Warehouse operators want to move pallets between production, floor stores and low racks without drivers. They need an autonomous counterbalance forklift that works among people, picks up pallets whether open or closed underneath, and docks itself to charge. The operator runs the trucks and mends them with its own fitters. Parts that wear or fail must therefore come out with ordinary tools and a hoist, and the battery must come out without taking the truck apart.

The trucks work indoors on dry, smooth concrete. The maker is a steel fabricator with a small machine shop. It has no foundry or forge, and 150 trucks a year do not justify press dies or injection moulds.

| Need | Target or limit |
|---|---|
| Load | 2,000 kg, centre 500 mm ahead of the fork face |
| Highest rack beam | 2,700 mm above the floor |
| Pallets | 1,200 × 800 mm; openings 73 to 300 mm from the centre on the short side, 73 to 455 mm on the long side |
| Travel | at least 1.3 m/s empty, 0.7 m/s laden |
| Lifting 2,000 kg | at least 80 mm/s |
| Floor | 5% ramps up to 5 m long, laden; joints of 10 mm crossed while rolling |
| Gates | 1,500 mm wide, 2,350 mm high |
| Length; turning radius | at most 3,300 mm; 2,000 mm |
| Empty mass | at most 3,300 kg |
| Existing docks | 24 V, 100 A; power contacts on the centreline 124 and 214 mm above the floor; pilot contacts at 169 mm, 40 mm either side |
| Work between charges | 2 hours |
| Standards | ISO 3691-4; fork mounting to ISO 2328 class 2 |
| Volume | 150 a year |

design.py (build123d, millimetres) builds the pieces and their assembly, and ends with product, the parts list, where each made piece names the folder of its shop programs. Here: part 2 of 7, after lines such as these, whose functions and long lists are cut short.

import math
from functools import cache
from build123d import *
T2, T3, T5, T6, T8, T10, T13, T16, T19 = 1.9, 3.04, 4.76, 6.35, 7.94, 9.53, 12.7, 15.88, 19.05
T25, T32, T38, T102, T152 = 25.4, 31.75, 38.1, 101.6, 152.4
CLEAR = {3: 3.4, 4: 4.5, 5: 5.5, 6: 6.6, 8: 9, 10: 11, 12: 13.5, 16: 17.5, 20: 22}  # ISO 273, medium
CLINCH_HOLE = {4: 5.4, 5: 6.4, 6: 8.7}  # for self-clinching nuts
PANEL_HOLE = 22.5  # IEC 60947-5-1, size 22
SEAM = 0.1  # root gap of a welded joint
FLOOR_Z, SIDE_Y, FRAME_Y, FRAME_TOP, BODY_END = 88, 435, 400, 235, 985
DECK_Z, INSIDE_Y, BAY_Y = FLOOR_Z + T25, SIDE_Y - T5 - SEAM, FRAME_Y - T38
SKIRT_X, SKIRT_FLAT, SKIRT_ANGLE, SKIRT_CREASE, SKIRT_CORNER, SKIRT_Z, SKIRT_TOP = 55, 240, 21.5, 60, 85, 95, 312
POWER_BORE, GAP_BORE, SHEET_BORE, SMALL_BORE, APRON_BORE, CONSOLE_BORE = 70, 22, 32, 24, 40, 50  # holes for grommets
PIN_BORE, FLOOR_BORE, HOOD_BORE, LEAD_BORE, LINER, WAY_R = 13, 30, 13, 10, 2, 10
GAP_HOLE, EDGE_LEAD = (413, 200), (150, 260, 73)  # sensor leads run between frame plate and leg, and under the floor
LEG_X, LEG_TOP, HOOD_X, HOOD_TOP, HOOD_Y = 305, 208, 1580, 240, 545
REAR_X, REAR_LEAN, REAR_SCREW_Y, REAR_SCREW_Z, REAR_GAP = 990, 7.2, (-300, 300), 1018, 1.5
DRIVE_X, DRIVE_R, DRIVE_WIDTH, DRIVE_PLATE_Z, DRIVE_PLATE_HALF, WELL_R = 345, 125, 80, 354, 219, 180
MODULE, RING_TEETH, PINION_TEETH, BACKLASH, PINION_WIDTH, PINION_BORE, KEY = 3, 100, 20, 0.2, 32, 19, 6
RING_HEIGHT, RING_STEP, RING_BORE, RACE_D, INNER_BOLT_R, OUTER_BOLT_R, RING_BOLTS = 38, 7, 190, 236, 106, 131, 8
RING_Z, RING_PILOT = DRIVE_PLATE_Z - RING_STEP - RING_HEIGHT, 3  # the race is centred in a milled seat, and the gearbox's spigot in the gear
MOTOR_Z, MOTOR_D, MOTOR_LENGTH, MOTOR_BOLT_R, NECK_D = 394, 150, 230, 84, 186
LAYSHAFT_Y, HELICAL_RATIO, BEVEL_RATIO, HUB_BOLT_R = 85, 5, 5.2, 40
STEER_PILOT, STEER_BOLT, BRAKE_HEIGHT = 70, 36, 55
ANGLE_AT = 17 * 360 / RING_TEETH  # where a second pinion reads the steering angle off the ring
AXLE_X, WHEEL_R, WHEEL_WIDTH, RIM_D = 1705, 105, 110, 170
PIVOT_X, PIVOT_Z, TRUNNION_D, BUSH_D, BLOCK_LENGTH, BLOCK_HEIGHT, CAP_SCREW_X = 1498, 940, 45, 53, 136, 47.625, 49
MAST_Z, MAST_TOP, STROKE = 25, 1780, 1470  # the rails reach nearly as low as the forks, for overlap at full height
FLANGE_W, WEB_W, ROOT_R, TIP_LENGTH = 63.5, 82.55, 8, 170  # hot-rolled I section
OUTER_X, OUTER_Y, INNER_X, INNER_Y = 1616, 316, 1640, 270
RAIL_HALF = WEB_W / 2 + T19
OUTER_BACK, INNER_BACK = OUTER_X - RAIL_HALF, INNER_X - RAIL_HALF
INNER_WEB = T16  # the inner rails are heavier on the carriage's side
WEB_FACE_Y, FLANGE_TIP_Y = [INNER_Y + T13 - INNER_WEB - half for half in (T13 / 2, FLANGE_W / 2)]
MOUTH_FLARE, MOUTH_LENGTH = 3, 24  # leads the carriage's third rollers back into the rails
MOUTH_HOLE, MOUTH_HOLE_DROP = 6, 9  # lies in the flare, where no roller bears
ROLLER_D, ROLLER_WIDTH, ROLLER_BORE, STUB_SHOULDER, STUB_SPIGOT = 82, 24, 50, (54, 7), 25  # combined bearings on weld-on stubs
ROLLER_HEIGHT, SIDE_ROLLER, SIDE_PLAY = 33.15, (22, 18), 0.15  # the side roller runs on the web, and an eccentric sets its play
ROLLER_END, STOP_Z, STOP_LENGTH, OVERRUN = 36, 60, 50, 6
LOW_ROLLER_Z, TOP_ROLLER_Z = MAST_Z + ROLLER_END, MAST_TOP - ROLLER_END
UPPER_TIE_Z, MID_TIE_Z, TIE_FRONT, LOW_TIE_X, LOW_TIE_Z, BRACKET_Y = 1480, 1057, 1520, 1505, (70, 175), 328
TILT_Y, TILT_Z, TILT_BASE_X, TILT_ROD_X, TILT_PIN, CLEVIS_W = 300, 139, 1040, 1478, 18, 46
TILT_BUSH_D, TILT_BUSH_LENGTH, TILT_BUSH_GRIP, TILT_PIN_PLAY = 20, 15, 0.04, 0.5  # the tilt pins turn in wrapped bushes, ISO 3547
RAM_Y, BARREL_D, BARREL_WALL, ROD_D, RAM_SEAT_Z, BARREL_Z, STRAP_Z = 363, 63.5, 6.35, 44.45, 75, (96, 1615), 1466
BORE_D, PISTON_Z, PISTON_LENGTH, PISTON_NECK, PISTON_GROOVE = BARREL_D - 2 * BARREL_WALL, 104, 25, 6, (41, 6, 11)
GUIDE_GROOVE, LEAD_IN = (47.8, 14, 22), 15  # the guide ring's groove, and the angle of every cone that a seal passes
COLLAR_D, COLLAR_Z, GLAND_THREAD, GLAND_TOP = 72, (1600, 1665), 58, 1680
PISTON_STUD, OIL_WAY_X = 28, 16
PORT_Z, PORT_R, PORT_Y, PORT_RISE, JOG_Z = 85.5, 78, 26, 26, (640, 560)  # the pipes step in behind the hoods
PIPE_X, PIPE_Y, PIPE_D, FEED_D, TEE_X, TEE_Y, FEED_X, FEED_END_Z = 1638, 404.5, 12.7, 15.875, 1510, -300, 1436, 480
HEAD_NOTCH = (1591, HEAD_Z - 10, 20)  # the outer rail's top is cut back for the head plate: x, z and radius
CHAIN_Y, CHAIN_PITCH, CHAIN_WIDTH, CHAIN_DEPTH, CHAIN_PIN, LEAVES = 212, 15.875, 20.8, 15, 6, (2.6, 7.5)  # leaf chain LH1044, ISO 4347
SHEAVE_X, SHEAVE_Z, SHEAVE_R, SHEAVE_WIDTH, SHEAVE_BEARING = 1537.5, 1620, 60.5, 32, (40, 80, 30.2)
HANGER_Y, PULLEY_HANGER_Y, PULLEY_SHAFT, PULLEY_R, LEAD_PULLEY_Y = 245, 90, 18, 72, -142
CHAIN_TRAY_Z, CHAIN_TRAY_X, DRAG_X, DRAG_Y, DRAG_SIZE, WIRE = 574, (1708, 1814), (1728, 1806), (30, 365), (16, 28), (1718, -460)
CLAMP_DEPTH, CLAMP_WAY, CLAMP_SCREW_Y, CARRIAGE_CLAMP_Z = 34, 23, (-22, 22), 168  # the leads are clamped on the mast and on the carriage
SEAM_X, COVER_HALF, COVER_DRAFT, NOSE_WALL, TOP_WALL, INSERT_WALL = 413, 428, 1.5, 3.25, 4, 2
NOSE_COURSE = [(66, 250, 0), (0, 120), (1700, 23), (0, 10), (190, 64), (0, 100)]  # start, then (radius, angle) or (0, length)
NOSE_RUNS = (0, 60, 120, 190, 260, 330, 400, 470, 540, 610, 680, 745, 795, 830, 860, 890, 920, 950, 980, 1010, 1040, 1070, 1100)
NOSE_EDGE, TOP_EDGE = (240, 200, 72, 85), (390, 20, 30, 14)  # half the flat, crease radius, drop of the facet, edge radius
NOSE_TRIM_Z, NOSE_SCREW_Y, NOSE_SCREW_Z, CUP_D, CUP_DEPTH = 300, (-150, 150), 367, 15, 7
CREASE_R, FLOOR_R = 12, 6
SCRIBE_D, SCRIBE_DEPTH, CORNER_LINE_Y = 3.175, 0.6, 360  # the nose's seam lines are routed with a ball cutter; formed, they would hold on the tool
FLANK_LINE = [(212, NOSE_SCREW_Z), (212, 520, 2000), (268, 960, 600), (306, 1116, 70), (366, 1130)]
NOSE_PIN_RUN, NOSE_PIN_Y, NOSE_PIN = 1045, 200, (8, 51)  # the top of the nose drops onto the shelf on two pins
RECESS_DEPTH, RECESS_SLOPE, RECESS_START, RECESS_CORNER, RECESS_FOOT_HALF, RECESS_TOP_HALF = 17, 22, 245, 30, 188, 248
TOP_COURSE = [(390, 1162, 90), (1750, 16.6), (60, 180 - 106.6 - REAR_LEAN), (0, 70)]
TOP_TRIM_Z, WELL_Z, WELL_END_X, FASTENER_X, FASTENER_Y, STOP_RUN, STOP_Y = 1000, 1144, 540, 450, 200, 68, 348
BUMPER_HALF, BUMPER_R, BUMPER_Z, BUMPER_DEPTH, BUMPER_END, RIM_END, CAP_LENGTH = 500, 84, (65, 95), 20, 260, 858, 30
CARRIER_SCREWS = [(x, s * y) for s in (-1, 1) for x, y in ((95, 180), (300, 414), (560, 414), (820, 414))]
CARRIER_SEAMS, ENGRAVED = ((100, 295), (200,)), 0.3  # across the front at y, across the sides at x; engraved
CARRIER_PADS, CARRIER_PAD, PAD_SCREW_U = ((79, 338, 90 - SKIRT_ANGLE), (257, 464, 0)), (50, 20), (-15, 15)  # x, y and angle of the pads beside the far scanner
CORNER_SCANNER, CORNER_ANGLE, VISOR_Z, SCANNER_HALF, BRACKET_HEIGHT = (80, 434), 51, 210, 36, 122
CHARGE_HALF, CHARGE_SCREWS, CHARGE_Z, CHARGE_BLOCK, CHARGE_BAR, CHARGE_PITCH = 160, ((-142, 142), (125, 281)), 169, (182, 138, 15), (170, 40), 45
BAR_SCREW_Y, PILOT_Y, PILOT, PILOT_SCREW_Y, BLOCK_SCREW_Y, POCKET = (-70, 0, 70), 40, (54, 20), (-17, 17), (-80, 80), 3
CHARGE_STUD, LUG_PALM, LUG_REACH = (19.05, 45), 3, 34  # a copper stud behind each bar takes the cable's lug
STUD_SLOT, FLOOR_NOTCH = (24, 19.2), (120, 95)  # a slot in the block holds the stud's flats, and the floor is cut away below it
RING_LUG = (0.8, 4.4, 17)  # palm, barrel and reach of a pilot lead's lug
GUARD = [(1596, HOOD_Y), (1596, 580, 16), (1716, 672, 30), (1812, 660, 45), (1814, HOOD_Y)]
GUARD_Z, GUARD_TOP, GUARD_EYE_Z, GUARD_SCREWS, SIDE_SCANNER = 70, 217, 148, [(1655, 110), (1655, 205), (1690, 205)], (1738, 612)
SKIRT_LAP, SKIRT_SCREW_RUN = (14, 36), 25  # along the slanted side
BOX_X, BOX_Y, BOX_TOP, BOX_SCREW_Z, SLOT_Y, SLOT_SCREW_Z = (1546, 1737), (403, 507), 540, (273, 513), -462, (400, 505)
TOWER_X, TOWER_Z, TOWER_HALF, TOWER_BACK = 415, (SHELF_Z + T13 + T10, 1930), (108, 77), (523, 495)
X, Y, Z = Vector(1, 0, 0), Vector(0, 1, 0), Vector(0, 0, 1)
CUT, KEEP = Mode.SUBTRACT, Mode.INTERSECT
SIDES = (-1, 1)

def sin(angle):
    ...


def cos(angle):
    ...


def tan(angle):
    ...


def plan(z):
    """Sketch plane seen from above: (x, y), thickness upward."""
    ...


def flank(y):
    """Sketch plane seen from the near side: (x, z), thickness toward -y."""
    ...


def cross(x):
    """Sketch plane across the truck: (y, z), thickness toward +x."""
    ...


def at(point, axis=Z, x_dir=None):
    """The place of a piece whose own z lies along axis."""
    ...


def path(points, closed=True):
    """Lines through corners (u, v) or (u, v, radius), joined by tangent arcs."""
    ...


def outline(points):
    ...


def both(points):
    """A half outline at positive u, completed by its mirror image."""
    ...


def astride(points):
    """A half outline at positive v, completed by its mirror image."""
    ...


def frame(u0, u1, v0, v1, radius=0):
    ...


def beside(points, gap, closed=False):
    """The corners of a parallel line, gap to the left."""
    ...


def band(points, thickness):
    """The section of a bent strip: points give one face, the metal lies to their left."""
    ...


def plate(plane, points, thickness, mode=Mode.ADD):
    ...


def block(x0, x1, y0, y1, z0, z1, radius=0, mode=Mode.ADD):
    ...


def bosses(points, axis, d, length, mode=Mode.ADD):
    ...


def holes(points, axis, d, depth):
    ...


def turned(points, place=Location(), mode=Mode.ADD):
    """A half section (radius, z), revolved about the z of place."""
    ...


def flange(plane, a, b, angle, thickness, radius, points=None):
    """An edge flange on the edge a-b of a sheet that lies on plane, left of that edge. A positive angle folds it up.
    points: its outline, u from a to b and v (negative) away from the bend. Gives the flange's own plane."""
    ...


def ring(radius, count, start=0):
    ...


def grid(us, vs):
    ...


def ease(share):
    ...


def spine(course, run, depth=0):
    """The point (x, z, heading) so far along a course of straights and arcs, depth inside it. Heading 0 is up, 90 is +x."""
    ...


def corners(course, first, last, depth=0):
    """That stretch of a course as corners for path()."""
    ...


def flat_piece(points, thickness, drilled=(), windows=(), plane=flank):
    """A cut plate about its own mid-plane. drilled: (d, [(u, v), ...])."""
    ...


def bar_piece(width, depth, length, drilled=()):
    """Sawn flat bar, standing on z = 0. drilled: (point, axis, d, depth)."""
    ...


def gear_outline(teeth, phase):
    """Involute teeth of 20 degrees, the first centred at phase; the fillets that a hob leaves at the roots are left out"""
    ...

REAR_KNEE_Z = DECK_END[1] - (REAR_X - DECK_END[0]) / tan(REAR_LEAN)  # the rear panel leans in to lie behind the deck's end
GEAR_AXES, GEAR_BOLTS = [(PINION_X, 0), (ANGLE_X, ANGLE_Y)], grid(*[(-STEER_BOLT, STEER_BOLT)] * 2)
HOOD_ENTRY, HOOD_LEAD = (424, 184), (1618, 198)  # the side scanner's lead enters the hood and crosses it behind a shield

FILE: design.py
def make_steering_pinion():
    with BuildPart() as pinion:
        extrude(gear_outline(PINION_TEETH, 180 / PINION_TEETH), PINION_WIDTH, dir=Z)
        holes([(0, 0, 0)], Z, PINION_BORE, PINION_WIDTH)
        block(0, PINION_BORE / 2 + 2.8, -KEY / 2, KEY / 2, 0, PINION_WIDTH, mode=CUT)  # DIN 6885 keyway
    return pinion.part


STEER_FACE = DRIVE_PLATE_Z + T25
PINION_Z, STEER_PLUG = RING_Z + 3, (43, 220)


def make_steering_motor():
    with BuildPart() as case:
        block(-45, 45, -45, 45, 0, 10, 8)
        bosses([(0, 0, -8)], Z, STEER_PILOT - 0.1, 8)
        bosses([(0, 0, 10)], Z, 80, 95)
        block(-33, 33, -33, 33, 105, 215, 8)
        bosses([(0, 0, 215)], Z, 56, 35)
        bosses([(0, -STEER_PLUG[0], 190)], Y, 16, 2 * STEER_PLUG[0])
        bosses([(0, s * STEER_PLUG[0], 180) for s in SIDES], Z, 18, STEER_PLUG[1] - 180)
        holes([(0, 0, -8)], Z, 25.1, 60)
        holes([(*p, 0) for p in GEAR_BOLTS], Z, CLEAR[6], 10)
    return case.part


def make_steering_shaft():
    end = PINION_Z - STEER_FACE + 0.5
    with BuildPart() as shaft:
        turned([(0, end), (PINION_BORE / 2 - 0.01, end), (PINION_BORE / 2 - 0.01, end + PINION_WIDTH - 0.5), (12.5, end + PINION_WIDTH - 0.5), (12.5, 51.9), (0, 51.9)])
        block(5, PINION_BORE / 2 + 2.5, 0.01 - KEY / 2, KEY / 2 - 0.01, end + 2, end + PINION_WIDTH - 3)
        holes([(0, 0, end)], Z, 6, 18)
    return shaft.part


def make_angle_encoder():
    with BuildPart() as case:
        block(-45, 45, -45, 45, 0, 10, 8)
        turned([(5.05, -8), (STEER_PILOT / 2 - 0.85, -8), (STEER_PILOT / 2 - 0.05, -7.2), (STEER_PILOT / 2 - 0.05, 0), (29, 0), (29, 60, 3), (0, 60), (0, 30), (8, 30), (8, 24), (5.05, 24)])
        bosses([(0, 0, 60)], Z, 14, 12)
        holes([(0, 0, 0)], Z, 10.1, 10)
        holes([(*p, 0) for p in GEAR_BOLTS], Z, CLEAR[6], 10)
    return case.part


def make_angle_pinion():
    foot = RING_Z + RING_HEIGHT / 2 - 5 - STEER_FACE
    with BuildPart() as pinion:
        extrude(plan(foot) * gear_outline(PINION_TEETH, ANGLE_AT + 180 / PINION_TEETH), 10, dir=Z)
        turned([(0, foot), (5, foot), (5, 24.1), (7.5, 24.1), (7.5, 29.9), (0, 29.9)])
    return pinion.part


HELICAL_Z, INPUT_R = 266, LAYSHAFT_Y / (1 + HELICAL_RATIO)
CROWN_R, CROWN_Y = 62, 60


def make_gearbox():
    """Helical stage above the wheel, spiral bevel stage beside it."""
    with BuildPart() as case:
        bosses([(0, 0, RING_Z - 17)], Z, 284, 17)
        turned([(0, RING_Z), (RACE_D / 2 - 0.05, RING_Z), (RACE_D / 2 - 0.05, RING_Z + RING_PILOT), (RACE_D / 2 - 0.85, RING_Z + RING_PILOT + 0.8), (0, RING_Z + RING_PILOT + 0.8)])
        bosses([(0, 0, RING_Z)], Z, NECK_D, MOTOR_Z - RING_Z)
        bosses([(0, LAYSHAFT_Y, HELICAL_Z - 10)], Z, 162, RING_Z - 7 - HELICAL_Z)
        bosses([(0, 0, HELICAL_Z - 10)], Z, 70, RING_Z - 7 - HELICAL_Z)
        plate(flank(122), [(-80, 45, 68), (80, 45, 68), (55, HELICAL_Z - 5), (-55, HELICAL_Z - 5)], 74)
        holes([(0, LAYSHAFT_Y, HELICAL_Z - 2)], Z, 148, 24)
        holes([(0, 0, HELICAL_Z - 2)], Z, 36, 40)
        holes([(0, 0, HELICAL_Z)], Z, 32.1, MOTOR_Z)
        holes([(0, LAYSHAFT_Y, DRIVE_R + 25)], Z, 28.1, HELICAL_Z - DRIVE_R - 25)
        holes([(0, CROWN_Y - 2, DRIVE_R)], Y, 2 * CROWN_R + 6, 42)
        holes([(0, 40, DRIVE_R)], Y, 45.1, 74)
        holes([(*p, RING_Z) for p in ring(OUTER_BOLT_R, RING_BOLTS, 22.5)], -Z, 8, 17)
        holes([(*p, MOTOR_Z) for p in ring(MOTOR_BOLT_R, 4, 45)], -Z, 8, 20)
    return case.part


def make_gearbox_input():
    with BuildPart() as shaft:
        turned([(0, HELICAL_Z - 1.9), (INPUT_R - 0.3, HELICAL_Z - 1.9), (INPUT_R - 0.3, HELICAL_Z + 24), (16, HELICAL_Z + 24), (16, MOTOR_Z - 3), (0, MOTOR_Z - 3)])
        plate(plan(MOTOR_Z - 40), frame(-10, 10, -8, 8, 4), 37, CUT)
    return shaft.part


def make_gearbox_layshaft():
    wheel = LAYSHAFT_Y - INPUT_R - 0.3
    with BuildPart() as shaft:
        turned([(0, DRIVE_R + 40), (CROWN_R / BEVEL_RATIO - 4, DRIVE_R + 40), (CROWN_R / BEVEL_RATIO, DRIVE_R + CROWN_R), (14, DRIVE_R + CROWN_R + 8),
                (14, HELICAL_Z), (wheel, HELICAL_Z), (wheel, HELICAL_Z + 20), (0, HELICAL_Z + 20)])
    return shaft.part


def make_gearbox_output():
    face = LAYSHAFT_Y - CROWN_R / BEVEL_RATIO - 0.6
    with BuildPart() as hub:
        turned([(0, 0), (25, 0), (25, 12), (55, 12), (55, 36), (22.5, 36), (22.5, CROWN_Y), (CROWN_R, CROWN_Y), (CROWN_R, face), (40, face + 4),
                (22.5, face + 4), (22.5, 113.9), (0, 113.9)], at((0, 0, 0), Y))
        holes([(u, 12, v) for u, v in ring(HUB_BOLT_R, 5, 90)], Y, 12, 24)
    return hub.part


def make_drive_wheel():
    half = DRIVE_WIDTH / 2
    with BuildPart() as wheel:
        turned([(25.05, -4), (88, -4), (88, -half), (DRIVE_R, -half, 8), (DRIVE_R, half, 8), (88, half), (88, 12), (25.05, 12)], at((0, 0, 0), Y))
        holes([(u, -4, v) for u, v in ring(HUB_BOLT_R, 5, 90)], Y, CLEAR[12], 16)
    return wheel.part


def make_traction_stator():
    with BuildPart() as stator:
        bosses([(0, 0, 0)], Z, NECK_D + 4, 12)
        bosses([(0, 0, 12)], Z, MOTOR_D, MOTOR_LENGTH - 12)
        block(-35, 35, 60, 95, MOTOR_LENGTH - 60, MOTOR_LENGTH - 5, 5)
        holes([(0, 0, 25)], Z, 91, MOTOR_LENGTH - 50)
        holes([(0, 0, 0)], Z, 25.1, MOTOR_LENGTH)
        holes([(*p, 0) for p in ring(MOTOR_BOLT_R, 4, 45)], Z, CLEAR[8], 12)
    return stator.part


def make_traction_rotor():
    brake = MOTOR_LENGTH + BRAKE_HEIGHT
    with BuildPart() as rotor:
        turned([(0, -3), (12.5, -3), (12.5, 25.1), (45, 25.1), (45, MOTOR_LENGTH - 25.1), (12.5, MOTOR_LENGTH - 25.1), (12.5, brake - 5),
                (5, brake - 5), (5, brake + 20), (0, brake + 20)])
        plate(plan(-36), frame(-9.98, 9.98, -7.98, 7.98, 4), 33)
    return rotor.part


def make_traction_brake():
    with BuildPart() as brake:
        turned([(12.7, 0), (MOTOR_D / 2, 0), (MOTOR_D / 2, 6), (58, 6), (58, 16), (MOTOR_D / 2, 16), (MOTOR_D / 2, BRAKE_HEIGHT), (12.7, BRAKE_HEIGHT)])
    return brake.part


def make_traction_encoder():
    with BuildPart() as encoder:
        turned([(5.1, 0), (29, 0), (29, 28, 3), (0, 28), (0, 22), (5.1, 22)])
        for s in SIDES:
            bosses([(0, s * 26, 14)], Y * s, 12, 16)
    return encoder.part


# ---------------------------------------------------------------- bumper, guards and charging plate

def bumper_line(depth, end):
    half = BUMPER_HALF - depth
    return [(end, half), (depth, half, BUMPER_R - depth), (depth, -half, BUMPER_R - depth), (end, -half)]


STRIP_LENGTH = (RIM_END - BUMPER_END) / 2 - CAP_LENGTH
STRIP_MID, STRIP_SCREW = (RIM_END + BUMPER_END) / 2, 95
RIM_SCREW_X = (BUMPER_END + CAP_LENGTH / 2, STRIP_MID - STRIP_SCREW, STRIP_MID + STRIP_SCREW, RIM_END - CAP_LENGTH / 2)
BUMPER_MID = sum(BUMPER_Z) / 2


PAD_PLACES = [Pos(x, s * y, FLOOR_Z) * Rot(0, 0, s * angle) for s in SIDES for x, y, angle in CARRIER_PADS]
PAD_SEATS = [place * Pos(u, 0, T2) for place in PAD_PLACES for u in PAD_SCREW_U]
SEAM_LINES = [((BUMPER_DEPTH + T5 + 1, s * y), (SKIRT_X + 25, s * y)) for s in SIDES for y in CARRIER_SEAMS[0]] \
    + [((x, s * (SIDE_Y - T5)), (x, s * (BUMPER_HALF - BUMPER_DEPTH - T5 - 1))) for s in SIDES for x in CARRIER_SEAMS[1]]


def carrier_blank():
    inner = [(RIM_END, -385), (130, -385, 120), (130, 385, 120), (RIM_END, 385)]
    return flat_piece(bumper_line(BUMPER_DEPTH + T5 + SEAM, RIM_END) + inner, T6, plane=plan, drilled=[
        (CLEAR[8], CARRIER_SCREWS), (44, [(CORNER_SCANNER[0], s * CORNER_SCANNER[1]) for s in SIDES]), (5, [tuple(seat.position)[:2] for seat in PAD_SEATS])])


def make_bumper_carrier():
    with BuildPart() as carrier:
        add(carrier_blank())
        for line in SEAM_LINES:
            plate(plan(T6 / 2 - ENGRAVED), band(beside(line, -ENGRAVED / 2), ENGRAVED), ENGRAVED, CUT)
    return carrier.part


def make_carrier_pad():
    return flat_piece(frame(-CARRIER_PAD[0] / 2, CARRIER_PAD[0] / 2, -CARRIER_PAD[1] / 2, CARRIER_PAD[1] / 2, 2), T2, [(CLEAR[5], grid(PAD_SCREW_U, [0]))], plane=plan)


def make_bumper_rim():
    with BuildPart() as rim:
        plate(plan(BUMPER_Z[0]), band(bumper_line(BUMPER_DEPTH, RIM_END), T5), BUMPER_Z[1] - BUMPER_Z[0])
        holes([(x, -BUMPER_HALF, BUMPER_MID - 3) for x in RIM_SCREW_X], Y, 4, 2 * BUMPER_HALF)
        holes([(BUMPER_DEPTH, *EDGE_LEAD[1:])], X, LEAD_BORE, T5)
    return rim.part


def make_safety_edge():
    with BuildPart() as edge:
        line = Wire(path(bumper_line(BUMPER_DEPTH - 0.1, BUMPER_END - 0.5), closed=False))
        section = [(0, BUMPER_Z[0]), (BUMPER_DEPTH - 0.1, BUMPER_Z[0], 7), (BUMPER_DEPTH - 0.1, BUMPER_Z[1], 7), (0, BUMPER_Z[1])]
        sweep(Plane(line @ 0, Y, X) * outline(section), line)
    return edge.part


def side_strip(length, screw):
    """Rubbing strip of sawn bar along x, with one sunk screw along y."""
    with BuildPart() as strip:
        block(0.3, length - 0.3, 0, T19, -T32 / 2, T32 / 2)
        with Locations(at((screw, T19, -3), Y)):
            CounterSinkHole(CLEAR[4] / 2, 1.12 * 4, counter_sink_angle=90)
    return strip.part


def make_left_strip():
    return side_strip(STRIP_LENGTH, STRIP_SCREW)


def make_right_strip():
    return side_strip(STRIP_LENGTH, STRIP_LENGTH - STRIP_SCREW)


def make_strip_cap():
    return side_strip(CAP_LENGTH, CAP_LENGTH / 2)


SCANNER_SCREWS, SCANNER_LEAD_Z, SCANNER_BACK = [(-12, 80), (12, 80)], 80, -46  # along the scanner's view and above the bracket's foot


def make_grommet():
    with BuildPart() as bush:
        turned([(3.5, -T6), (7.7, -T6), (7.7, 0), (10, 0), (10, 2, 1), (3.5, 2)])
    return bush.part


def make_scanner_bracket():
    """Its cheeks hold the scanner above the window and leave 258 degrees of the scanning plane open."""
    half, post, back = SCANNER_HALF + 0.1 + T3, SCANNER_BACK + 14, SCANNER_BACK - 6
    with BuildPart() as bracket:
        plate(plan(0), band([(34, half), (SCANNER_BACK, half, 2 * T3 + 1), (SCANNER_BACK, -half, 2 * T3 + 1), (34, -half)], T3), BRACKET_HEIGHT)
        plate(flank(half), [(post, 0), (post, 54), (34, 54, 5), (34, 94, 5), (post, 94), (post, BRACKET_HEIGHT), (back, BRACKET_HEIGHT), (back, 0)], 2 * half, KEEP)
        holes([(x, -half, z) for x, z in SCANNER_SCREWS], Y, CLEAR[4], 2 * half)
        holes([(back, 0, SCANNER_LEAD_Z)], X, SMALL_BORE, 15)
    return bracket.part


def make_scanner_body():
    with BuildPart() as body:
        block(-27, 27, -29, 29, 50, 100, 8)
    return body.part


def make_scanner_cage():
    with BuildPart() as cage:
        block(-22, 33, -SCANNER_HALF, SCANNER_HALF, 62, 92, 3)
        block(-27, 27, -29, 29, 62, 92, 8, CUT)
        plate(cross(20), both([(20, 62), (13, 80)]), 15, CUT)
        for s in SIDES:
            holes([(x, s * SCANNER_HALF, z) for x, z in SCANNER_SCREWS], -Y * s, 4, 7)
    return cage.part


def make_scanner_display():
    with BuildPart() as display:
        plate(cross(27), frame(-17, 17, 51, 60, 3), 2)
    return display.part


def make_scanner_window():
    with BuildPart() as window:
        turned([(0, 10), (17, 10, 2), (17, 15), (18.3, 15), (20, 50), (0, 50)])
    return window.part


def make_far_visor():
    """A roof over the corner scanner, with a wing bent down along each wall."""
    def onto(leaf, points):
        drop = lambda p: leaf.to_local_coords(Vector(*p[:2], leaf.origin.Z - ((p[0] - leaf.origin.X) * leaf.z_dir.X + (p[1] - leaf.origin.Y) * leaf.z_dir.Y) / leaf.z_dir.Z))
        return [(drop(p).X, drop(p).Y, *p[2:]) for p in points]

    nose, side = ((20, 428), (93, 355)), ((145, 426), (93, 490))
    with BuildPart() as visor:
        top = plan(VISOR_Z)
        plate(top, [*nose, (112, 402), *side], T8)
        for edge, angle, wing in ((nose, -20, [(40, 262, 6), (58, 262, 4)]), (side, -12, [(178, 439), (288, 439, 4), (288, 456, 6), (160, 468)])):
            leaf = flange(top, *edge, angle, T8, 1.5 * T8)
            plate(leaf, [(0, 0), *onto(leaf, wing), (math.dist(*edge), 0)], T8)
    return visor.part


def make_near_visor():
    with BuildPart() as visor:
        add(mirror(make_far_visor(), Plane.XZ, mode=Mode.PRIVATE))
    return visor.part


def make_charge_panel():
    bars = [frame(-84, 84, z - 17, z + 17, 10) for z in (CHARGE_Z - CHARGE_PITCH, CHARGE_Z + CHARGE_PITCH)]
    return flat_piece(frame(-CHARGE_HALF, CHARGE_HALF, SKIRT_Z, SKIRT_TOP), T5, plane=cross, windows=[*bars, frame(-68, 68, CHARGE_Z - 11, CHARGE_Z + 11, 8)],
                      drilled=[(CLEAR[6], grid(*CHARGE_SCREWS)), (4, grid(BLOCK_SCREW_Y, [CHARGE_Z]))])


CONTACT_POCKETS = [frame(-CHARGE_BAR[0] / 2 - 0.3, CHARGE_BAR[0] / 2 + 0.3, v - CHARGE_BAR[1] / 2 - 0.3, v + CHARGE_BAR[1] / 2 + 0.3, 4.3) for v in (-CHARGE_PITCH, CHARGE_PITCH)] \
    + [frame(u - PILOT[0] / 2 - 0.3, u + PILOT[0] / 2 + 0.3, -PILOT[1] / 2 - 0.3, PILOT[1] / 2 + 0.3, 4.3) for u in (-PILOT_Y, PILOT_Y)]
BLOCK_SINK = 4.5
BAR_SCREWS = grid(BAR_SCREW_Y, (-CHARGE_PITCH, CHARGE_PITCH))
BAR_NUTS, BAR_STUDS = [p for p in BAR_SCREWS if p[0]], [p for p in BAR_SCREWS if not p[0]]
BLOCK_PLAN = astride(both([(CHARGE_BLOCK[0] / 2, CHARGE_BLOCK[1] / 2 - 5), (CHARGE_BLOCK[0] / 2 - 5, CHARGE_BLOCK[1] / 2)]))
PILOT_SCREWS = [(s * PILOT_Y + u, 0) for s in SIDES for u in PILOT_SCREW_Y]
STUD_SLOTS = [frame(u - STUD_SLOT[0] / 2, u + STUD_SLOT[0] / 2, v - STUD_SLOT[1] / 2, v + STUD_SLOT[1] / 2, 4.3) for u, v in BAR_STUDS]


def make_charge_block():
    thick = CHARGE_BLOCK[2]
    with BuildPart() as insulator:
        plate(plan(0), BLOCK_PLAN, thick)
        for pocket in CONTACT_POCKETS:
            plate(plan(thick - POCKET), pocket, POCKET, CUT)
        holes([(*p, 0) for p in BAR_NUTS], Z, CLEAR[6], thick)
        for slot in STUD_SLOTS:
            plate(plan(0), slot, thick, CUT)
        holes([(*p, 0) for p in PILOT_SCREWS], Z, CLEAR[4], thick)
        holes([(u, 0, 0) for u in BLOCK_SCREW_Y], Z, CLEAR[4], thick)
        holes([(u, 0, thick) for u in BLOCK_SCREW_Y], -Z, 8, BLOCK_SINK)
    return insulator.part


def contact(size, screws, thread):
    with BuildPart() as bar:
        block(-size[0] / 2, size[0] / 2, -size[1] / 2, size[1] / 2, 0, T5, 4)
        with Locations(*[(u, 0, T5) for u in screws]):
            CounterSinkHole(CLEAR[thread] / 2, 1.12 * thread, counter_sink_angle=90)
    return bar.part


def make_charge_bar():
    return contact(CHARGE_BAR, BAR_SCREW_Y, 6)


def make_pilot_contact():
    return contact(PILOT, PILOT_SCREW_Y, 4)


def make_slotted_screw():
    """Countersunk, M6 x 25."""
    with BuildPart() as screw:
        turned([(0, -25), (2.4, -25), (3, -24.4), (3, -3.7), (6.3, -0.4), (6.3, 0), (0, 0)])
        block(-7, 7, -0.8, 0.8, -1.4, 0, mode=CUT)
    return screw.part


def make_charge_stud():
    """The bar's middle screw draws its face, at z = 0, against the bar: copper on copper"""
    flats, length = CHARGE_STUD
    with BuildPart() as stud:
        extrude(outline(ring(flats / 2 / cos(30), 6)), length, dir=Z)
        holes([(0, 0, 0)], Z, 6, 24)
        holes([(0, 0, length)], -Z, 8, 16)
    return stud.part


def make_charge_lug():
    with BuildPart() as lug:
        block(-10, 17, -8.5, 8.5, 0, LUG_PALM, 4)
        bosses([(14, 0, 6)], X, 12, LUG_REACH - 14)
        holes([(0, 0, 0)], Z, 8.4, LUG_PALM)
    return lug.part


def make_pilot_lug():
    """Lies between two nuts on a pilot contact's inner screw"""
    palm, barrel, reach = RING_LUG
    with BuildPart() as lug:
        block(-4, 9, -4, 4, 0, palm, 3.5)
        bosses([(7, 0, barrel / 2 + 0.2)], X, barrel, reach - 7)
        holes([(0, 0, 0)], Z, 4.3, palm)
    return lug.part


GUARD_WAY = (Vector(*GUARD[2][:2]) - Vector(*GUARD[1][:2])).normalized()
GUARD_OUT = Z.cross(GUARD_WAY)
GUARD_MID = (GUARD_Z + T6 + GUARD_TOP) / 2
SKIRT_SCREWS = [Vector(*GUARD[1][:2], GUARD_MID + s * 52) + GUARD_WAY * SKIRT_SCREW_RUN for s in SIDES]


def guard_point(run):
    return tuple(Vector(*GUARD[1][:2]) + GUARD_WAY * run)[:2]


def make_guard_roof():
    return flat_piece(GUARD, T6, plane=plan)


def make_guard_sole():
    return flat_piece(GUARD, T6, [(30, [(1650, 584)])], plane=plan)


def make_guard_back():
    return flat_piece(frame(GUARD[0][0] + 2 * T3 + SEAM, AXLE_X + 40, GUARD_Z + T6, GUARD_TOP), T6, [(CLEAR[8], GUARD_SCREWS), (15, [HOOD_LEAD])])


def make_guard_wall():
    half = GUARD_TOP - GUARD_MID
    with BuildPart() as wall:
        plate(plan(-half), band(beside([GUARD[0], GUARD[1], guard_point(SKIRT_LAP[1])], -2 * T3), T3), 2 * half)
        holes([p - Z * GUARD_MID for p in SKIRT_SCREWS], -GUARD_OUT, CLINCH_HOLE[5], 2 * T3)
    return wall.part


def make_far_guard_skirt():
    with BuildPart() as skirt:
        plate(plan(GUARD_Z + T6), band(beside([guard_point(SKIRT_LAP[0]), *GUARD[2:]], -T3), T3), GUARD_TOP - GUARD_Z - T6)
        plate(Plane((*guard_point(SKIRT_LAP[1]), 0), GUARD_WAY, -GUARD_OUT).offset(-50), frame(0, 300, 0, GUARD_EYE_Z), 300, CUT)
        holes(SKIRT_SCREWS, -GUARD_OUT, CLEAR[5], T3)
    return skirt.part


def make_guard_strip():
    """Lies under the skirt's two screws, over its whole height."""
    wide, high = (SKIRT_LAP[1] - SKIRT_LAP[0]) / 2, GUARD_TOP - GUARD_MID
    return flat_piece(frame(-wide, wide, -high, high, 2), T2, [(CLEAR[5], [(0, p.Z - GUARD_MID) for p in SKIRT_SCREWS])], plane=plan)


def make_near_guard_skirt():
    with BuildPart() as skirt:
        add(mirror(make_far_guard_skirt(), Plane.XZ, mode=Mode.PRIVATE))
    return skirt.part


ENCODER_AT, ENCODER_SCREWS = (1668, 380), ((-30, 30), (-62, 62))

def make_box_wall():
    (x0, x1), (y0, y1), bend = BOX_X, BOX_Y, 2 * T3 + 1
    with BuildPart() as wall:
        plate(plan(HOOD_TOP), band([(x1, -y1), (x1, -y0, bend), (x0, -y0, bend), (x0, -y1, bend), (x0 + 30, -y1)], T3), BOX_TOP - T3 - HOOD_TOP)
        plate(cross(x0), frame(SLOT_Y - 12, SLOT_Y + 12, SLOT_SCREW_Z[0] - 12, SLOT_SCREW_Z[1] + 12, 4), T3, CUT)
        holes([(x0 + 20, -y1, z) for z in BOX_SCREW_Z], Y, CLINCH_HOLE[5], T3)
        holes([(ENCODER_AT[0] + u, -y0, ENCODER_AT[1] + v) for u, v in grid(*ENCODER_SCREWS)], -Y, CLINCH_HOLE[5], T3)
    return wall.part


def make_box_roof():
    return flat_piece(frame(*BOX_X, -BOX_Y[1], -BOX_Y[0], 2 * T3 + 1), T3, [(26, [WIRE])], plane=plan)


def make_box_lid():
    return flat_piece(frame(BOX_X[0] + 3, BOX_X[1], HOOD_TOP + 1, BOX_TOP, 3), T3, [(CLEAR[5], grid([BOX_X[0] + 20], BOX_SCREW_Z))])


def make_slot_strip():
    return flat_piece(frame(SLOT_Y - 22, SLOT_Y + 22, SLOT_SCREW_Z[0] - 22, SLOT_SCREW_Z[1] + 22, 3), T3, [(CLEAR[5], grid([SLOT_Y], SLOT_SCREW_Z))], plane=cross)


# ---------------------------------------------------------------- formed covers

def cover_solid(course, runs, shapes, half, inset):
    """A loft of sections square to a course (a flat, then a facet and a rounded edge each side), closed by flat flanks."""
    sections, rims = [], []
    for run, (flat, crease, drop, edge) in zip(runs, shapes):
        reach = drop + edge
        rim = spine(course, run, reach)[:2]
        wide = half(*rim)
        x, z, heading = spine(course, run)
        shoulder = wide - edge * tan(COVER_DRAFT) * cos(heading)
        across = beside(both([(wide, reach), (shoulder, drop, edge), (flat, 0, crease)]), -inset)
        across = [(wide - inset, reach), *across[1:-1], (inset - wide, reach)]
        plane = Plane((x, 0, z), Y, Y.cross(Vector(cos(heading), 0, -sin(heading))))
        sections.append(Wire([plane * e for e in path(across, closed=False)]))
        rims.append(Vector(rim[0], wide - inset, rim[1]))
    skin = Shell.make_loft(sections)
    (x0, z0, first), (x1, z1, last) = spine(course, runs[0]), spine(course, runs[-1])
    depth = ((x1 - x0) * sin(last) + (z1 - z0) * cos(last)) / sin(last - first)
    x, z = x0 + depth * cos(first), z0 - depth * sin(first)
    root, other = Vector(x, half(x, z) - inset, z), lambda p: Vector(p.X, -p.Y, p.Z)
    faces = [Face(Wire([*wire.edges(), *Wire.make_polygon([rim, root, other(root), other(rim)], close=False).edges()]))
             for wire, rim in ((sections[0], rims[0]), (sections[-1], rims[-1]))]
    for way in (lambda p: p, other):
        edge = min(skin.edges(), key=lambda e: (e @ 0 + e @ 1 - way(rims[0]) - way(rims[-1])).length)
        faces.append(Face(Wire([edge, *Wire.make_polygon([way(rims[0]), way(root), way(rims[-1])], close=False).edges()])))
    return Solid(Shell([*skin.faces(), *faces]))


def creases(form, raised):
    """The edges where a cover's skin turns by 15 to 70 degrees: the raised ones, or the sunk ones."""
    normals, found = {}, []
    for face in form.faces():
        for edge in face.edges():
            normals.setdefault(edge, []).append(face.normal_at(edge @ 0.5))
    for edge, (one, other) in normals.items():
        spot = edge @ 0.5
        if 15 < one.get_angle(other) < 70 and form.is_inside(spot + (one - other).normalized()) != raised:
            found.append(edge)
    return found


def soften(form, inset):
    fillet(creases(form.part, True), CREASE_R - inset)
    fillet(creases(form.part, False), FLOOR_R + inset)


def nose_half(x, z):
    return COVER_HALF - (SEAM_X - x) * tan(COVER_DRAFT)


def nose_recess(inset):
    """The dished field for the dark insert."""
    def section(run, half, out_run, out_half):
        floor, lip = spine(NOSE_COURSE, run, RECESS_DEPTH + inset), spine(NOSE_COURSE, out_run, inset - RECESS_DEPTH)
        return Wire.make_polygon([(floor[0], half, floor[1]), (floor[0], -half, floor[1]), (lip[0], -out_half, lip[1]), (lip[0], out_half, lip[1])])
    grow = inset * RECESS_DEPTH / (math.hypot(RECESS_DEPTH, RECESS_SLOPE) + RECESS_SLOPE)
    near, far = RECESS_CORNER + grow, RECESS_CORNER + grow + 2 * RECESS_SLOPE
    first = RECESS_START + RECESS_CORNER
    middle = recess_half(first) - RECESS_CORNER
    corner = [section(first - near * cos(a), middle + near * sin(a), first - far * cos(a), middle + far * sin(a)) for a in (1, 12, 30, 48, 66, 84)]
    sides = [section(run, recess_half(run) + grow, run, recess_half(run) + grow + 2 * RECESS_SLOPE)
             for run in (first + 14, first + 40, *[r for r in NOSE_RUNS if r > first + 70], NOSE_RUNS[-1] + 20)]
    return Solid.make_loft(corner + sides)


def recess_half(run):
    """Half the width of the recess's floor: it widens upward along a parabola."""
    share = min((run - RECESS_START) / (NOSE_RUNS[-1] - RECESS_START), 1)
    return RECESS_TOP_HALF - (RECESS_TOP_HALF - RECESS_FOOT_HALF) * (1 - share) ** 2


def nose_skin(inset):
    """The nose's plain shape, inset below its outer face."""
    shapes = []
    for run in NOSE_RUNS:
        rise, top, edge = ease((run - 150) / 1100), ease((run - 780) / 270), ease((run - 250) / 830)
        shapes.append((NOSE_EDGE[0] + 45 * rise + (TOP_EDGE[0] - NOSE_EDGE[0] - 45 * rise) * top,
                       *[low + (high - low) * share for low, high, share in zip(NOSE_EDGE[1:], TOP_EDGE[1:], (top, edge, edge))]))
    return cover_solid(NOSE_COURSE, NOSE_RUNS, shapes, nose_half, inset)


def nose_form(inset):
    """The nose as one solid, inset below its outer face."""
    with BuildPart() as form:
        add(nose_skin(inset))
        add(nose_recess(inset), mode=CUT)
        soften(form, inset)
        cup = beside([(0, 0), (CUP_D / 2, 0, 3), (CUP_D / 2 + 8, CUP_DEPTH, 12), (CUP_D / 2 + 15, CUP_DEPTH + 0.2)], -inset)
        for y in NOSE_SCREW_Y:
            turned([*cup, (0, cup[-1][1])], at((NOSE_COURSE[0][0] + CUP_DEPTH, y, NOSE_SCREW_Z), -X), CUT)
    return form.part


@cache
def nose_seams():
    """The cutter's centre lines: one round the nose through the screws' cups, one up each flank and over the shoulder, one down each corner."""
    skin, line, (end_x, end_z) = nose_skin(SCRIBE_DEPTH - SCRIBE_D / 2), Wire(path(FLANK_LINE, closed=False)), FLANK_LINE[-1]

    def under(point, way):
        return skin.find_intersection_points(Axis(Vector(point) + way * 600, -way))[0][0]

    seams = [[under((SEAM_X + 2, 0, NOSE_SCREW_Z), Vector(-cos(a), sin(a), 0)) for a in range(-90, 91, 2)]]
    for s in SIDES:
        rise = [under(flank(0).from_local_coords(line @ (k / 80)), Y * s) for k in range(80)]
        over = [under((end_x, s * RECESS_TOP_HALF, end_z - 100), Vector(0, s * sin(a), cos(a))) for a in range(56, 3, -2)]
        seams += [rise + over, [under((SEAM_X, s * CORNER_LINE_Y, z), -X) for z in (NOSE_SCREW_Z, NOSE_TRIM_Z - 5)]]
    return [Edge.make_spline(points) for points in seams]


def scribed(line):
    """What the ball cutter sweeps along a line: its round side faces the nose."""
    r, steps = SCRIBE_D / 2, math.ceil(line.length / 8)
    section = Wire([ThreePointArc((0, -r), (r, 0), (0, r)).edge(), *Polyline((0, r), (-r, 0), (0, -r)).edges()])
    inward = lambda p, way: way.cross((Vector(SEAM_X, 0, min(p.Z, 800)) - p).cross(way))
    return Solid.make_loft([Plane(line @ t, inward(line @ t, line % t), line % t) * section for t in [k / steps for k in range(steps + 1)]])


def make_nose_cover():
    seams = [scribed(line) for line in nose_seams()]
    with BuildPart() as cover:
        add(nose_form(0))
        block(0, SEAM_X - 1, -500, 500, NOSE_TRIM_Z, 1300, mode=KEEP)
        add(nose_form(NOSE_WALL), mode=CUT)
        for seam in seams:
            add(seam, mode=CUT)
        holes([(0, y, NOSE_SCREW_Z) for y in NOSE_SCREW_Y], X, CLEAR[6], 100)
    return cover.part


def make_nose_pin():
    """Its flat head is bonded under the nose at z = 0"""
    r, length = NOSE_PIN[0] / 2, NOSE_PIN[1]
    with BuildPart() as pin:
        turned([(0, -length), (r - 2, -length), (r, 3 - length), (r, -1.5), (15, -1.5), (15, 0), (0, 0)])
    return pin.part


def top_recess(inset):
    """The well round the tower."""
    floor = frame(SEAM_X - 150, WELL_END_X, -RECESS_TOP_HALF, RECESS_TOP_HALF, 14)
    grow = inset * RECESS_DEPTH / (math.hypot(RECESS_DEPTH, RECESS_SLOPE) + RECESS_SLOPE)
    return Solid.make_loft([(plan(WELL_Z - inset + rise) * outline(beside(floor, -grow - out, True))).outer_wire()
                            for rise, out in ((0, 0), (2 * RECESS_DEPTH, 2 * RECESS_SLOPE))], True)


@cache
def top_form(inset):
    """The deck as one solid, inset below its outer face: a crown between two bevels, and drafted flanks."""
    flat, _, drop, _ = TOP_EDGE
    bevel = math.degrees(math.atan2(drop, COVER_HALF - 3 - flat))
    flat, end = flat - inset * tan(bevel / 2), sum(math.radians(a) * r if r else a for r, a in TOP_COURSE[1:])

    def section(y, depth):
        crown = corners(TOP_COURSE, 0, end, depth + inset)
        return flank(y) * Wire(path([*crown, (TOP_COURSE[0][0], crown[-1][1])]))

    half = COVER_HALF - inset
    with BuildPart() as form:
        add(Solid.make_loft([section(-flat - 45, 45 * tan(bevel)), section(-flat, 0), section(flat, 0), section(flat + 45, 45 * tan(bevel))], True))
        plate(cross(0), both([(half + 100 * tan(COVER_DRAFT), TOP_TRIM_Z - 100), (half - 200 * tan(COVER_DRAFT), TOP_TRIM_Z + 200)]), 1100, KEEP)
        add(top_recess(inset), mode=CUT)
        soften(form, inset)
    return form.part


def on_crown(run, y, depth=0):
    """A point on the deck and the way out there."""
    x, z, heading = spine(TOP_COURSE, run, depth)
    return Vector(x, y, z), Vector(-cos(heading), 0, sin(heading))


TOWER_NOTCH = frame(SEAM_X - 20, TOWER_BACK[0] + 2, -TOWER_HALF[0] - 1, TOWER_HALF[0] + 1, 4)
FASTENER_WINDOWS = [frame(FASTENER_X - 15, FASTENER_X + 15, y - 33, y + 33, 5) for y in (-FASTENER_Y, FASTENER_Y)]
REAR_OUT = Vector(cos(REAR_LEAN), 0, sin(REAR_LEAN))
REAR_SCREWS = [Vector(REAR_X - (REAR_SCREW_Z - REAR_KNEE_Z) * tan(REAR_LEAN), y, REAR_SCREW_Z) for y in REAR_SCREW_Y]


def make_top_cover():
    with BuildPart() as cover:
        add(top_form(0))
        block(SEAM_X + 1, 1100, -500, 500, TOP_TRIM_Z, 1300, mode=KEEP)
        add(top_form(TOP_WALL), mode=CUT)
        for window in (TOWER_NOTCH, *FASTENER_WINDOWS):
            plate(plan(WELL_Z - 20), window, 40, CUT)
        holes([on_crown(STOP_RUN, s * STOP_Y, 10)[0] for s in SIDES], on_crown(STOP_RUN, 0)[1], PANEL_HOLE, 20)
        holes([p - REAR_OUT * 5 for p in REAR_SCREWS], REAR_OUT, CLEAR[6], 15)
    return cover.part


def make_nose_insert():
    """Smoked panel, bent hot and taped into the nose's recess."""
    first, last, depth = RECESS_START + 2, 1030, RECESS_DEPTH - 0.15
    edge = lambda run, radius=0: (recess_half(run) - 2.5, spine(NOSE_COURSE, run, depth)[1], radius)
    with BuildPart() as insert:
        plate(flank(RECESS_TOP_HALF), band(corners(NOSE_COURSE, first - 10, last, depth), INSERT_WALL), 2 * RECESS_TOP_HALF)
        plate(cross(0), both([edge(first, RECESS_CORNER), edge(470, 2500), edge(680, 2500), edge(870, 600), (RECESS_TOP_HALF - 3, 1200)]), 500, KEEP)
    return insert.part


# ---------------------------------------------------------------- mast

FLANGE_X, MAST_LENGTH = (WEB_W + T19) / 2, MAST_TOP - MAST_Z
STRAP_HOLES = [(s * FLANGE_X, FLANGE_W / 2, STRAP_Z - MAST_Z) for s in SIDES]


def rail_section(web):
    """What its web has more than T13 lies toward -y."""
    half = both([(RAIL_HALF, FLANGE_W / 2, 1.5), (WEB_W / 2, FLANGE_W / 2, 1.5), (WEB_W / 2, T13 / 2, ROOT_R)])
    return [*half, *[(-u, T13 - web - v, r) for u, v, r in half]]


def make_far_outer_rail():
    """Half a flange is milled away beside the roller; the other mast's roller enters through this gap."""
    back, floor = HEAD_NOTCH[0] - OUTER_X, HEAD_NOTCH[1] - MAST_Z
    with BuildPart() as rail:
        plate(plan(0), rail_section(T13), MAST_LENGTH)
        block(0, RAIL_HALF, -FLANGE_W, -T13 / 2, MAST_LENGTH - TIP_LENGTH, MAST_LENGTH, mode=CUT)
        plate(flank(FLANGE_W), [(-RAIL_HALF, floor), (back, floor, HEAD_NOTCH[2]), (back, MAST_LENGTH, HEAD_NOTCH[2]), (back + 30, MAST_LENGTH),
                                (back + 30, MAST_LENGTH + 5), (-RAIL_HALF, MAST_LENGTH + 5)], 2 * FLANGE_W, CUT)
        holes([(INNER_X - OUTER_X, -T13 / 2, TOP_ROLLER_Z - MAST_Z)], Y, STUB_SPIGOT, T13)
        holes(STRAP_HOLES, -Y, 8, 20)
    return rail.part


def make_far_inner_rail():
    """The carriage's channel is flared at the top; at full height its middle roller stands below the flare."""
    face, tip = WEB_FACE_Y - INNER_Y, FLANGE_TIP_Y - INNER_Y
    channel = both([(WEB_W / 2, face, ROOT_R), (WEB_W / 2, tip - 5)])
    with BuildPart() as rail:
        plate(plan(0), rail_section(INNER_WEB), MAST_LENGTH)
        block(-RAIL_HALF, 0, T13 / 2, FLANGE_W, 0, TIP_LENGTH, mode=CUT)
        loft([plan(MAST_LENGTH - MOUTH_LENGTH) * outline(channel), plan(MAST_LENGTH) * outline(beside(channel, MOUTH_FLARE, True))], ruled=True, mode=CUT)
        holes([(OUTER_X - INNER_X, T13 / 2, LOW_ROLLER_Z - MAST_Z)], -Y, STUB_SPIGOT, INNER_WEB + ROOT_R)
        holes([(RAIL_HALF, (face - ROOT_R + tip) / 2, MAST_LENGTH - MOUTH_HOLE_DROP)], -X, MOUTH_HOLE, T19)
    return rail.part


def make_near_outer_rail():
    with BuildPart() as rail:
        add(mirror(make_far_outer_rail(), Plane.XZ, mode=Mode.PRIVATE))
    return rail.part


def make_near_inner_rail():
    with BuildPart() as rail:
        add(mirror(make_far_inner_rail(), Plane.XZ, mode=Mode.PRIVATE))
    return rail.part


ROLLER_LAND = STUB_SHOULDER[1] + ROLLER_WIDTH - 4
STUB_END, COVER_TOP, COVER_SCREW_Y = ROLLER_LAND + 0.05, ROLLER_LAND + 3.5, (-18, 18)
STUB_HOLES = [(0, y, STUB_END) for y in COVER_SCREW_Y]


def make_roller_stub():
    """It is welded in with the bearing taken off; a weld of 6 fills the bevel of its shoulder all round"""
    spigot, r, seat, foot = STUB_SPIGOT / 2 - 0.05, STUB_SHOULDER[0] / 2, ROLLER_BORE / 2 - 0.02, STUB_SHOULDER[1] - 0.05
    wide, long = SIDE_ROLLER[1] / 2 + 0.1, SIDE_ROLLER[0] / 2 + 0.1
    with BuildPart() as stub:
        turned([(0, -10), (spigot - 1, -10), (spigot, -9), (spigot, 0), (r - 6, 0), (r, 6), (r, foot), (seat, foot), (seat, STUB_END - 0.5), (seat - 0.5, STUB_END), (0, STUB_END)])
        block(-wide, wide, -long, long, ROLLER_HEIGHT - SIDE_ROLLER[0] - 0.2, STUB_END, mode=CUT)
        holes(STUB_HOLES, -Z, 5, 16)
    return stub.part


def make_roller_cover():
    """Keeps the ring on the stub."""
    with BuildPart() as cover:
        bosses([(0, 0, STUB_END)], Z, STUB_SHOULDER[0], COVER_TOP - STUB_END)
        bosses([(-SIDE_ROLLER[1] / 2, 0, ROLLER_HEIGHT - SIDE_ROLLER[0] / 2)], X, *SIDE_ROLLER)
        with Locations(*[(0, y, COVER_TOP) for y in COVER_SCREW_Y]):
            CounterSinkHole(CLEAR[5] / 2, 1.12 * 5, counter_sink_angle=90)
    return cover.part


def make_mast_roller():
    """The bearing's outer ring; its rounded edge clears the root of the rail."""
    foot, top, head = STUB_SHOULDER[1], STUB_SHOULDER[1] + ROLLER_WIDTH, STUB_SHOULDER[0] / 2 + 0.2
    with BuildPart() as roller:
        turned([(ROLLER_BORE / 2, foot), (ROLLER_D / 2, foot, 1), (ROLLER_D / 2, top, ROOT_R - 2), (head, top), (head, ROLLER_LAND), (ROLLER_BORE / 2, ROLLER_LAND)])
    return roller.part


def make_carriage_stop():
    """Two on the carriage meet two on the inner rails before its middle rollers can run out at the top"""
    return bar_piece(15.875, T6, STOP_LENGTH)


def make_upper_tie():
    return flat_piece(astride([(1445, 235, 300), (1459, 350, 47), (OUTER_BACK, 350), (OUTER_BACK, 286), (TIE_FRONT, 286, 14)]), T32, plane=plan,
                      drilled=[(CLEAR[16], grid([SHEAVE_X - SHEAVE_R], (-CHAIN_Y, CHAIN_Y)))])


TEE_SCREWS = [(-13, 16), (15, -16)]
CLAMP_X, CLAMP_Z = 1459, MID_TIE_Z - T32 / 2


def make_mid_tie():
    with BuildPart() as tie:
        plate(plan(-T32 / 2), astride([(CLAMP_X, 345, 25), (OUTER_BACK, 345), (OUTER_BACK, 286), (TIE_FRONT, 286, 14)]), T32)
        holes([(TEE_X - 6 + u, TEE_Y + v, T32 / 2) for u, v in TEE_SCREWS], -Z, 6, 16)
        holes([(CLAMP_X, LEAD_PULLEY_Y + y, 0) for y in CLAMP_SCREW_Y], X, 6, 16)
    return tie.part


SWITCH_RAIL_Y, SWITCH_RAIL_Z, STOP_PAD_Z = -243, 1125, 1313
MAST_SWITCH_Z, SWITCH_GAP = (207, 1432), 2  # both are of the flush type and see the inner tie: lowered, and as the rams near their glands


def make_lower_tie():
    half, (foot, top), ear = TILT_Y - T19 / 2, LOW_TIE_Z, MAST_SWITCH_Z[0] + 21
    return flat_piece([(-half, foot), (half, foot), (half, top), (SWITCH_RAIL_Y + 22, top, 5), (SWITCH_RAIL_Y + 22, ear, 10), (SWITCH_RAIL_Y - 22, ear, 10),
                       (SWITCH_RAIL_Y - 22, top, 5), (-half, top)], T16, [(12, [(SWITCH_RAIL_Y, MAST_SWITCH_Z[0])])], plane=cross)


def make_mast_foot():
    """Ends the lower tie and is the tilt rod's lug"""
    return flat_piece([(OUTER_BACK, LOW_TIE_Z[0]), (OUTER_BACK, LOW_TIE_Z[1]), (LOW_TIE_X, LOW_TIE_Z[1]), (TILT_ROD_X - 22, TILT_Z + 18, 18),
                       (TILT_ROD_X - 22, TILT_Z - 20, 18), (LOW_TIE_X, TILT_Z - 28, 8), (LOW_TIE_X, LOW_TIE_Z[0])], T19, [(TILT_BUSH_D, [(TILT_ROD_X, TILT_Z)])])


def make_pivot_bracket():
    top = MID_TIE_Z - T32
    return flat_piece([(1536, 737), (OUTER_BACK, 737), (OUTER_BACK, top), (CLAMP_X, top), (CLAMP_X, 897, 30)], T32, [(TRUNNION_D, [(PIVOT_X, PIVOT_Z)])])


def make_trunnion():
    r, collar, end = TRUNNION_D / 2 - 0.08, BAY_Y - 3 - BRACKET_Y - T32 / 2, FRAME_Y - 3 - BRACKET_Y - T32 / 2
    with BuildPart() as pin:
        turned([(0, 3 - T32), (r - 1, 3 - T32), (r, 4 - T32), (r, 0), (30, 0), (30, collar), (r, collar), (r, end - 1), (r - 1, end), (0, end)])
    return pin.part


def make_far_shield():
    """Guards the chain sheave at the corner of the upper tie."""
    top = GLAND_TOP + 1
    with BuildPart() as shield:
        plate(plan(UPPER_TIE_Z), band([(OUTER_BACK, 345), (1460, 345, 42), (1460, 240)], T10), top - UPPER_TIE_Z)
        plate(cross(1450), [(230, UPPER_TIE_Z + 25), (240, UPPER_TIE_Z + 25), (280, top), (230, top)], 30, CUT)
        holes([(1450, 262, UPPER_TIE_Z + 26)], X, 22, 30)  # lifting eye
    return shield.part


def make_near_shield():
    with BuildPart() as shield:
        add(mirror(make_far_shield(), Plane.XZ, mode=Mode.PRIVATE))
    return shield.part


def make_switch_rail():
    """Hangs from the upper tie and ends above the tee, clear of its union nut and a spanner."""
    return bar_piece(T16, T25, UPPER_TIE_Z - SWITCH_RAIL_Z, [((-T16 / 2, 0, MAST_SWITCH_Z[1] - SWITCH_RAIL_Z), X, 12, T16)])


def make_stop_pad():
    return flat_piece(frame(-16, 16, -28, 28, 2), T6, [(6, [(0, -15), (0, 15)])], plane=cross)


def make_ram_seat():
    half, web = WEB_W / 2 - SEAM, OUTER_Y + T13 / 2 - RAM_Y
    return flat_piece([(-half, web, ROOT_R + 1), (half, web, ROOT_R + 1), (half, 34, 30), (-half, 34, 30)], T19, [(20, [(0, 0)])], plane=plan)


def make_ram_base():
    rim, pilot, foot, top = BARREL_D / 2 - 0.5, BORE_D / 2 - 0.2, BARREL_Z[0] - RAM_SEAT_Z, PISTON_Z - RAM_SEAT_Z
    port = PORT_Z - RAM_SEAT_Z
    with BuildPart() as base:
        turned([(0, -15), (8.9, -15), (9.9, -14), (9.9, 0), (rim, 0), (rim, foot), (pilot, foot), (pilot, top - 1), (pilot - 1, top), (0, top)])
        holes([(OIL_WAY_X, 0, top)], -Z, 11, top - port + 6)
        holes([(OIL_WAY_X, 0, port)], X, 10, rim)
    return base.part


BARREL_LEAD = ROD_LEAD = 0.45  # ground on the barrel's mouth and on the rod's end


def make_ram_barrel():
    """Cylinder tube, sold with a honed bore."""
    length, r = BARREL_Z[1] - BARREL_Z[0], BORE_D / 2
    with BuildPart() as barrel:
        turned([(r, 0), (BARREL_D / 2, 0), (BARREL_D / 2, length), (r + BARREL_LEAD, length), (r, length - BARREL_LEAD / tan(LEAD_IN))])
    return barrel.part


THREAD_Z = (40, 58)  # M58 x 1.5, above the collar's foot
BLEED_Z, BLEED_ANGLE = 26, 160


def make_ram_collar():
    """The piston's seal passes thread and vent untouched, and a cone below the vent closes it to the bore"""
    high, step, thread, free = COLLAR_Z[1] - COLLAR_Z[0], BARREL_Z[1] - COLLAR_Z[0], GLAND_THREAD / 2, BORE_D / 2 + 1.6
    with BuildPart() as collar:
        turned([(BARREL_D / 2 + 0.15, 0), (COLLAR_D / 2, 0), (COLLAR_D / 2, high), (thread + 1, high), (thread + 0.5, high - 1), (thread + 0.5, THREAD_Z[1]),
                (thread, THREAD_Z[1]), (thread, THREAD_Z[0]), (thread + 0.5, THREAD_Z[0]), (thread + 0.5, THREAD_Z[0] - 5), (free, THREAD_Z[0] - 5),
                (free, step + 0.5 + (free - BORE_D / 2) / tan(LEAD_IN)), (BORE_D / 2, step + 0.5), (BORE_D / 2, step), (BARREL_D / 2 + 0.15, step)])
        holes([(COLLAR_D / 2, 0, BLEED_Z)], -X, 8, 14)
    return collar.part


SEAL_R, SEAL_Z, WIPER, SEAL_LIP = ROD_D / 2 + 4, (67, 72.6), 4, 0.7  # the lips are drawn free
WIPER_RIM = (ROD_D / 2 + 1.6, 1.5)  # the gland's rim over the wiper's groove
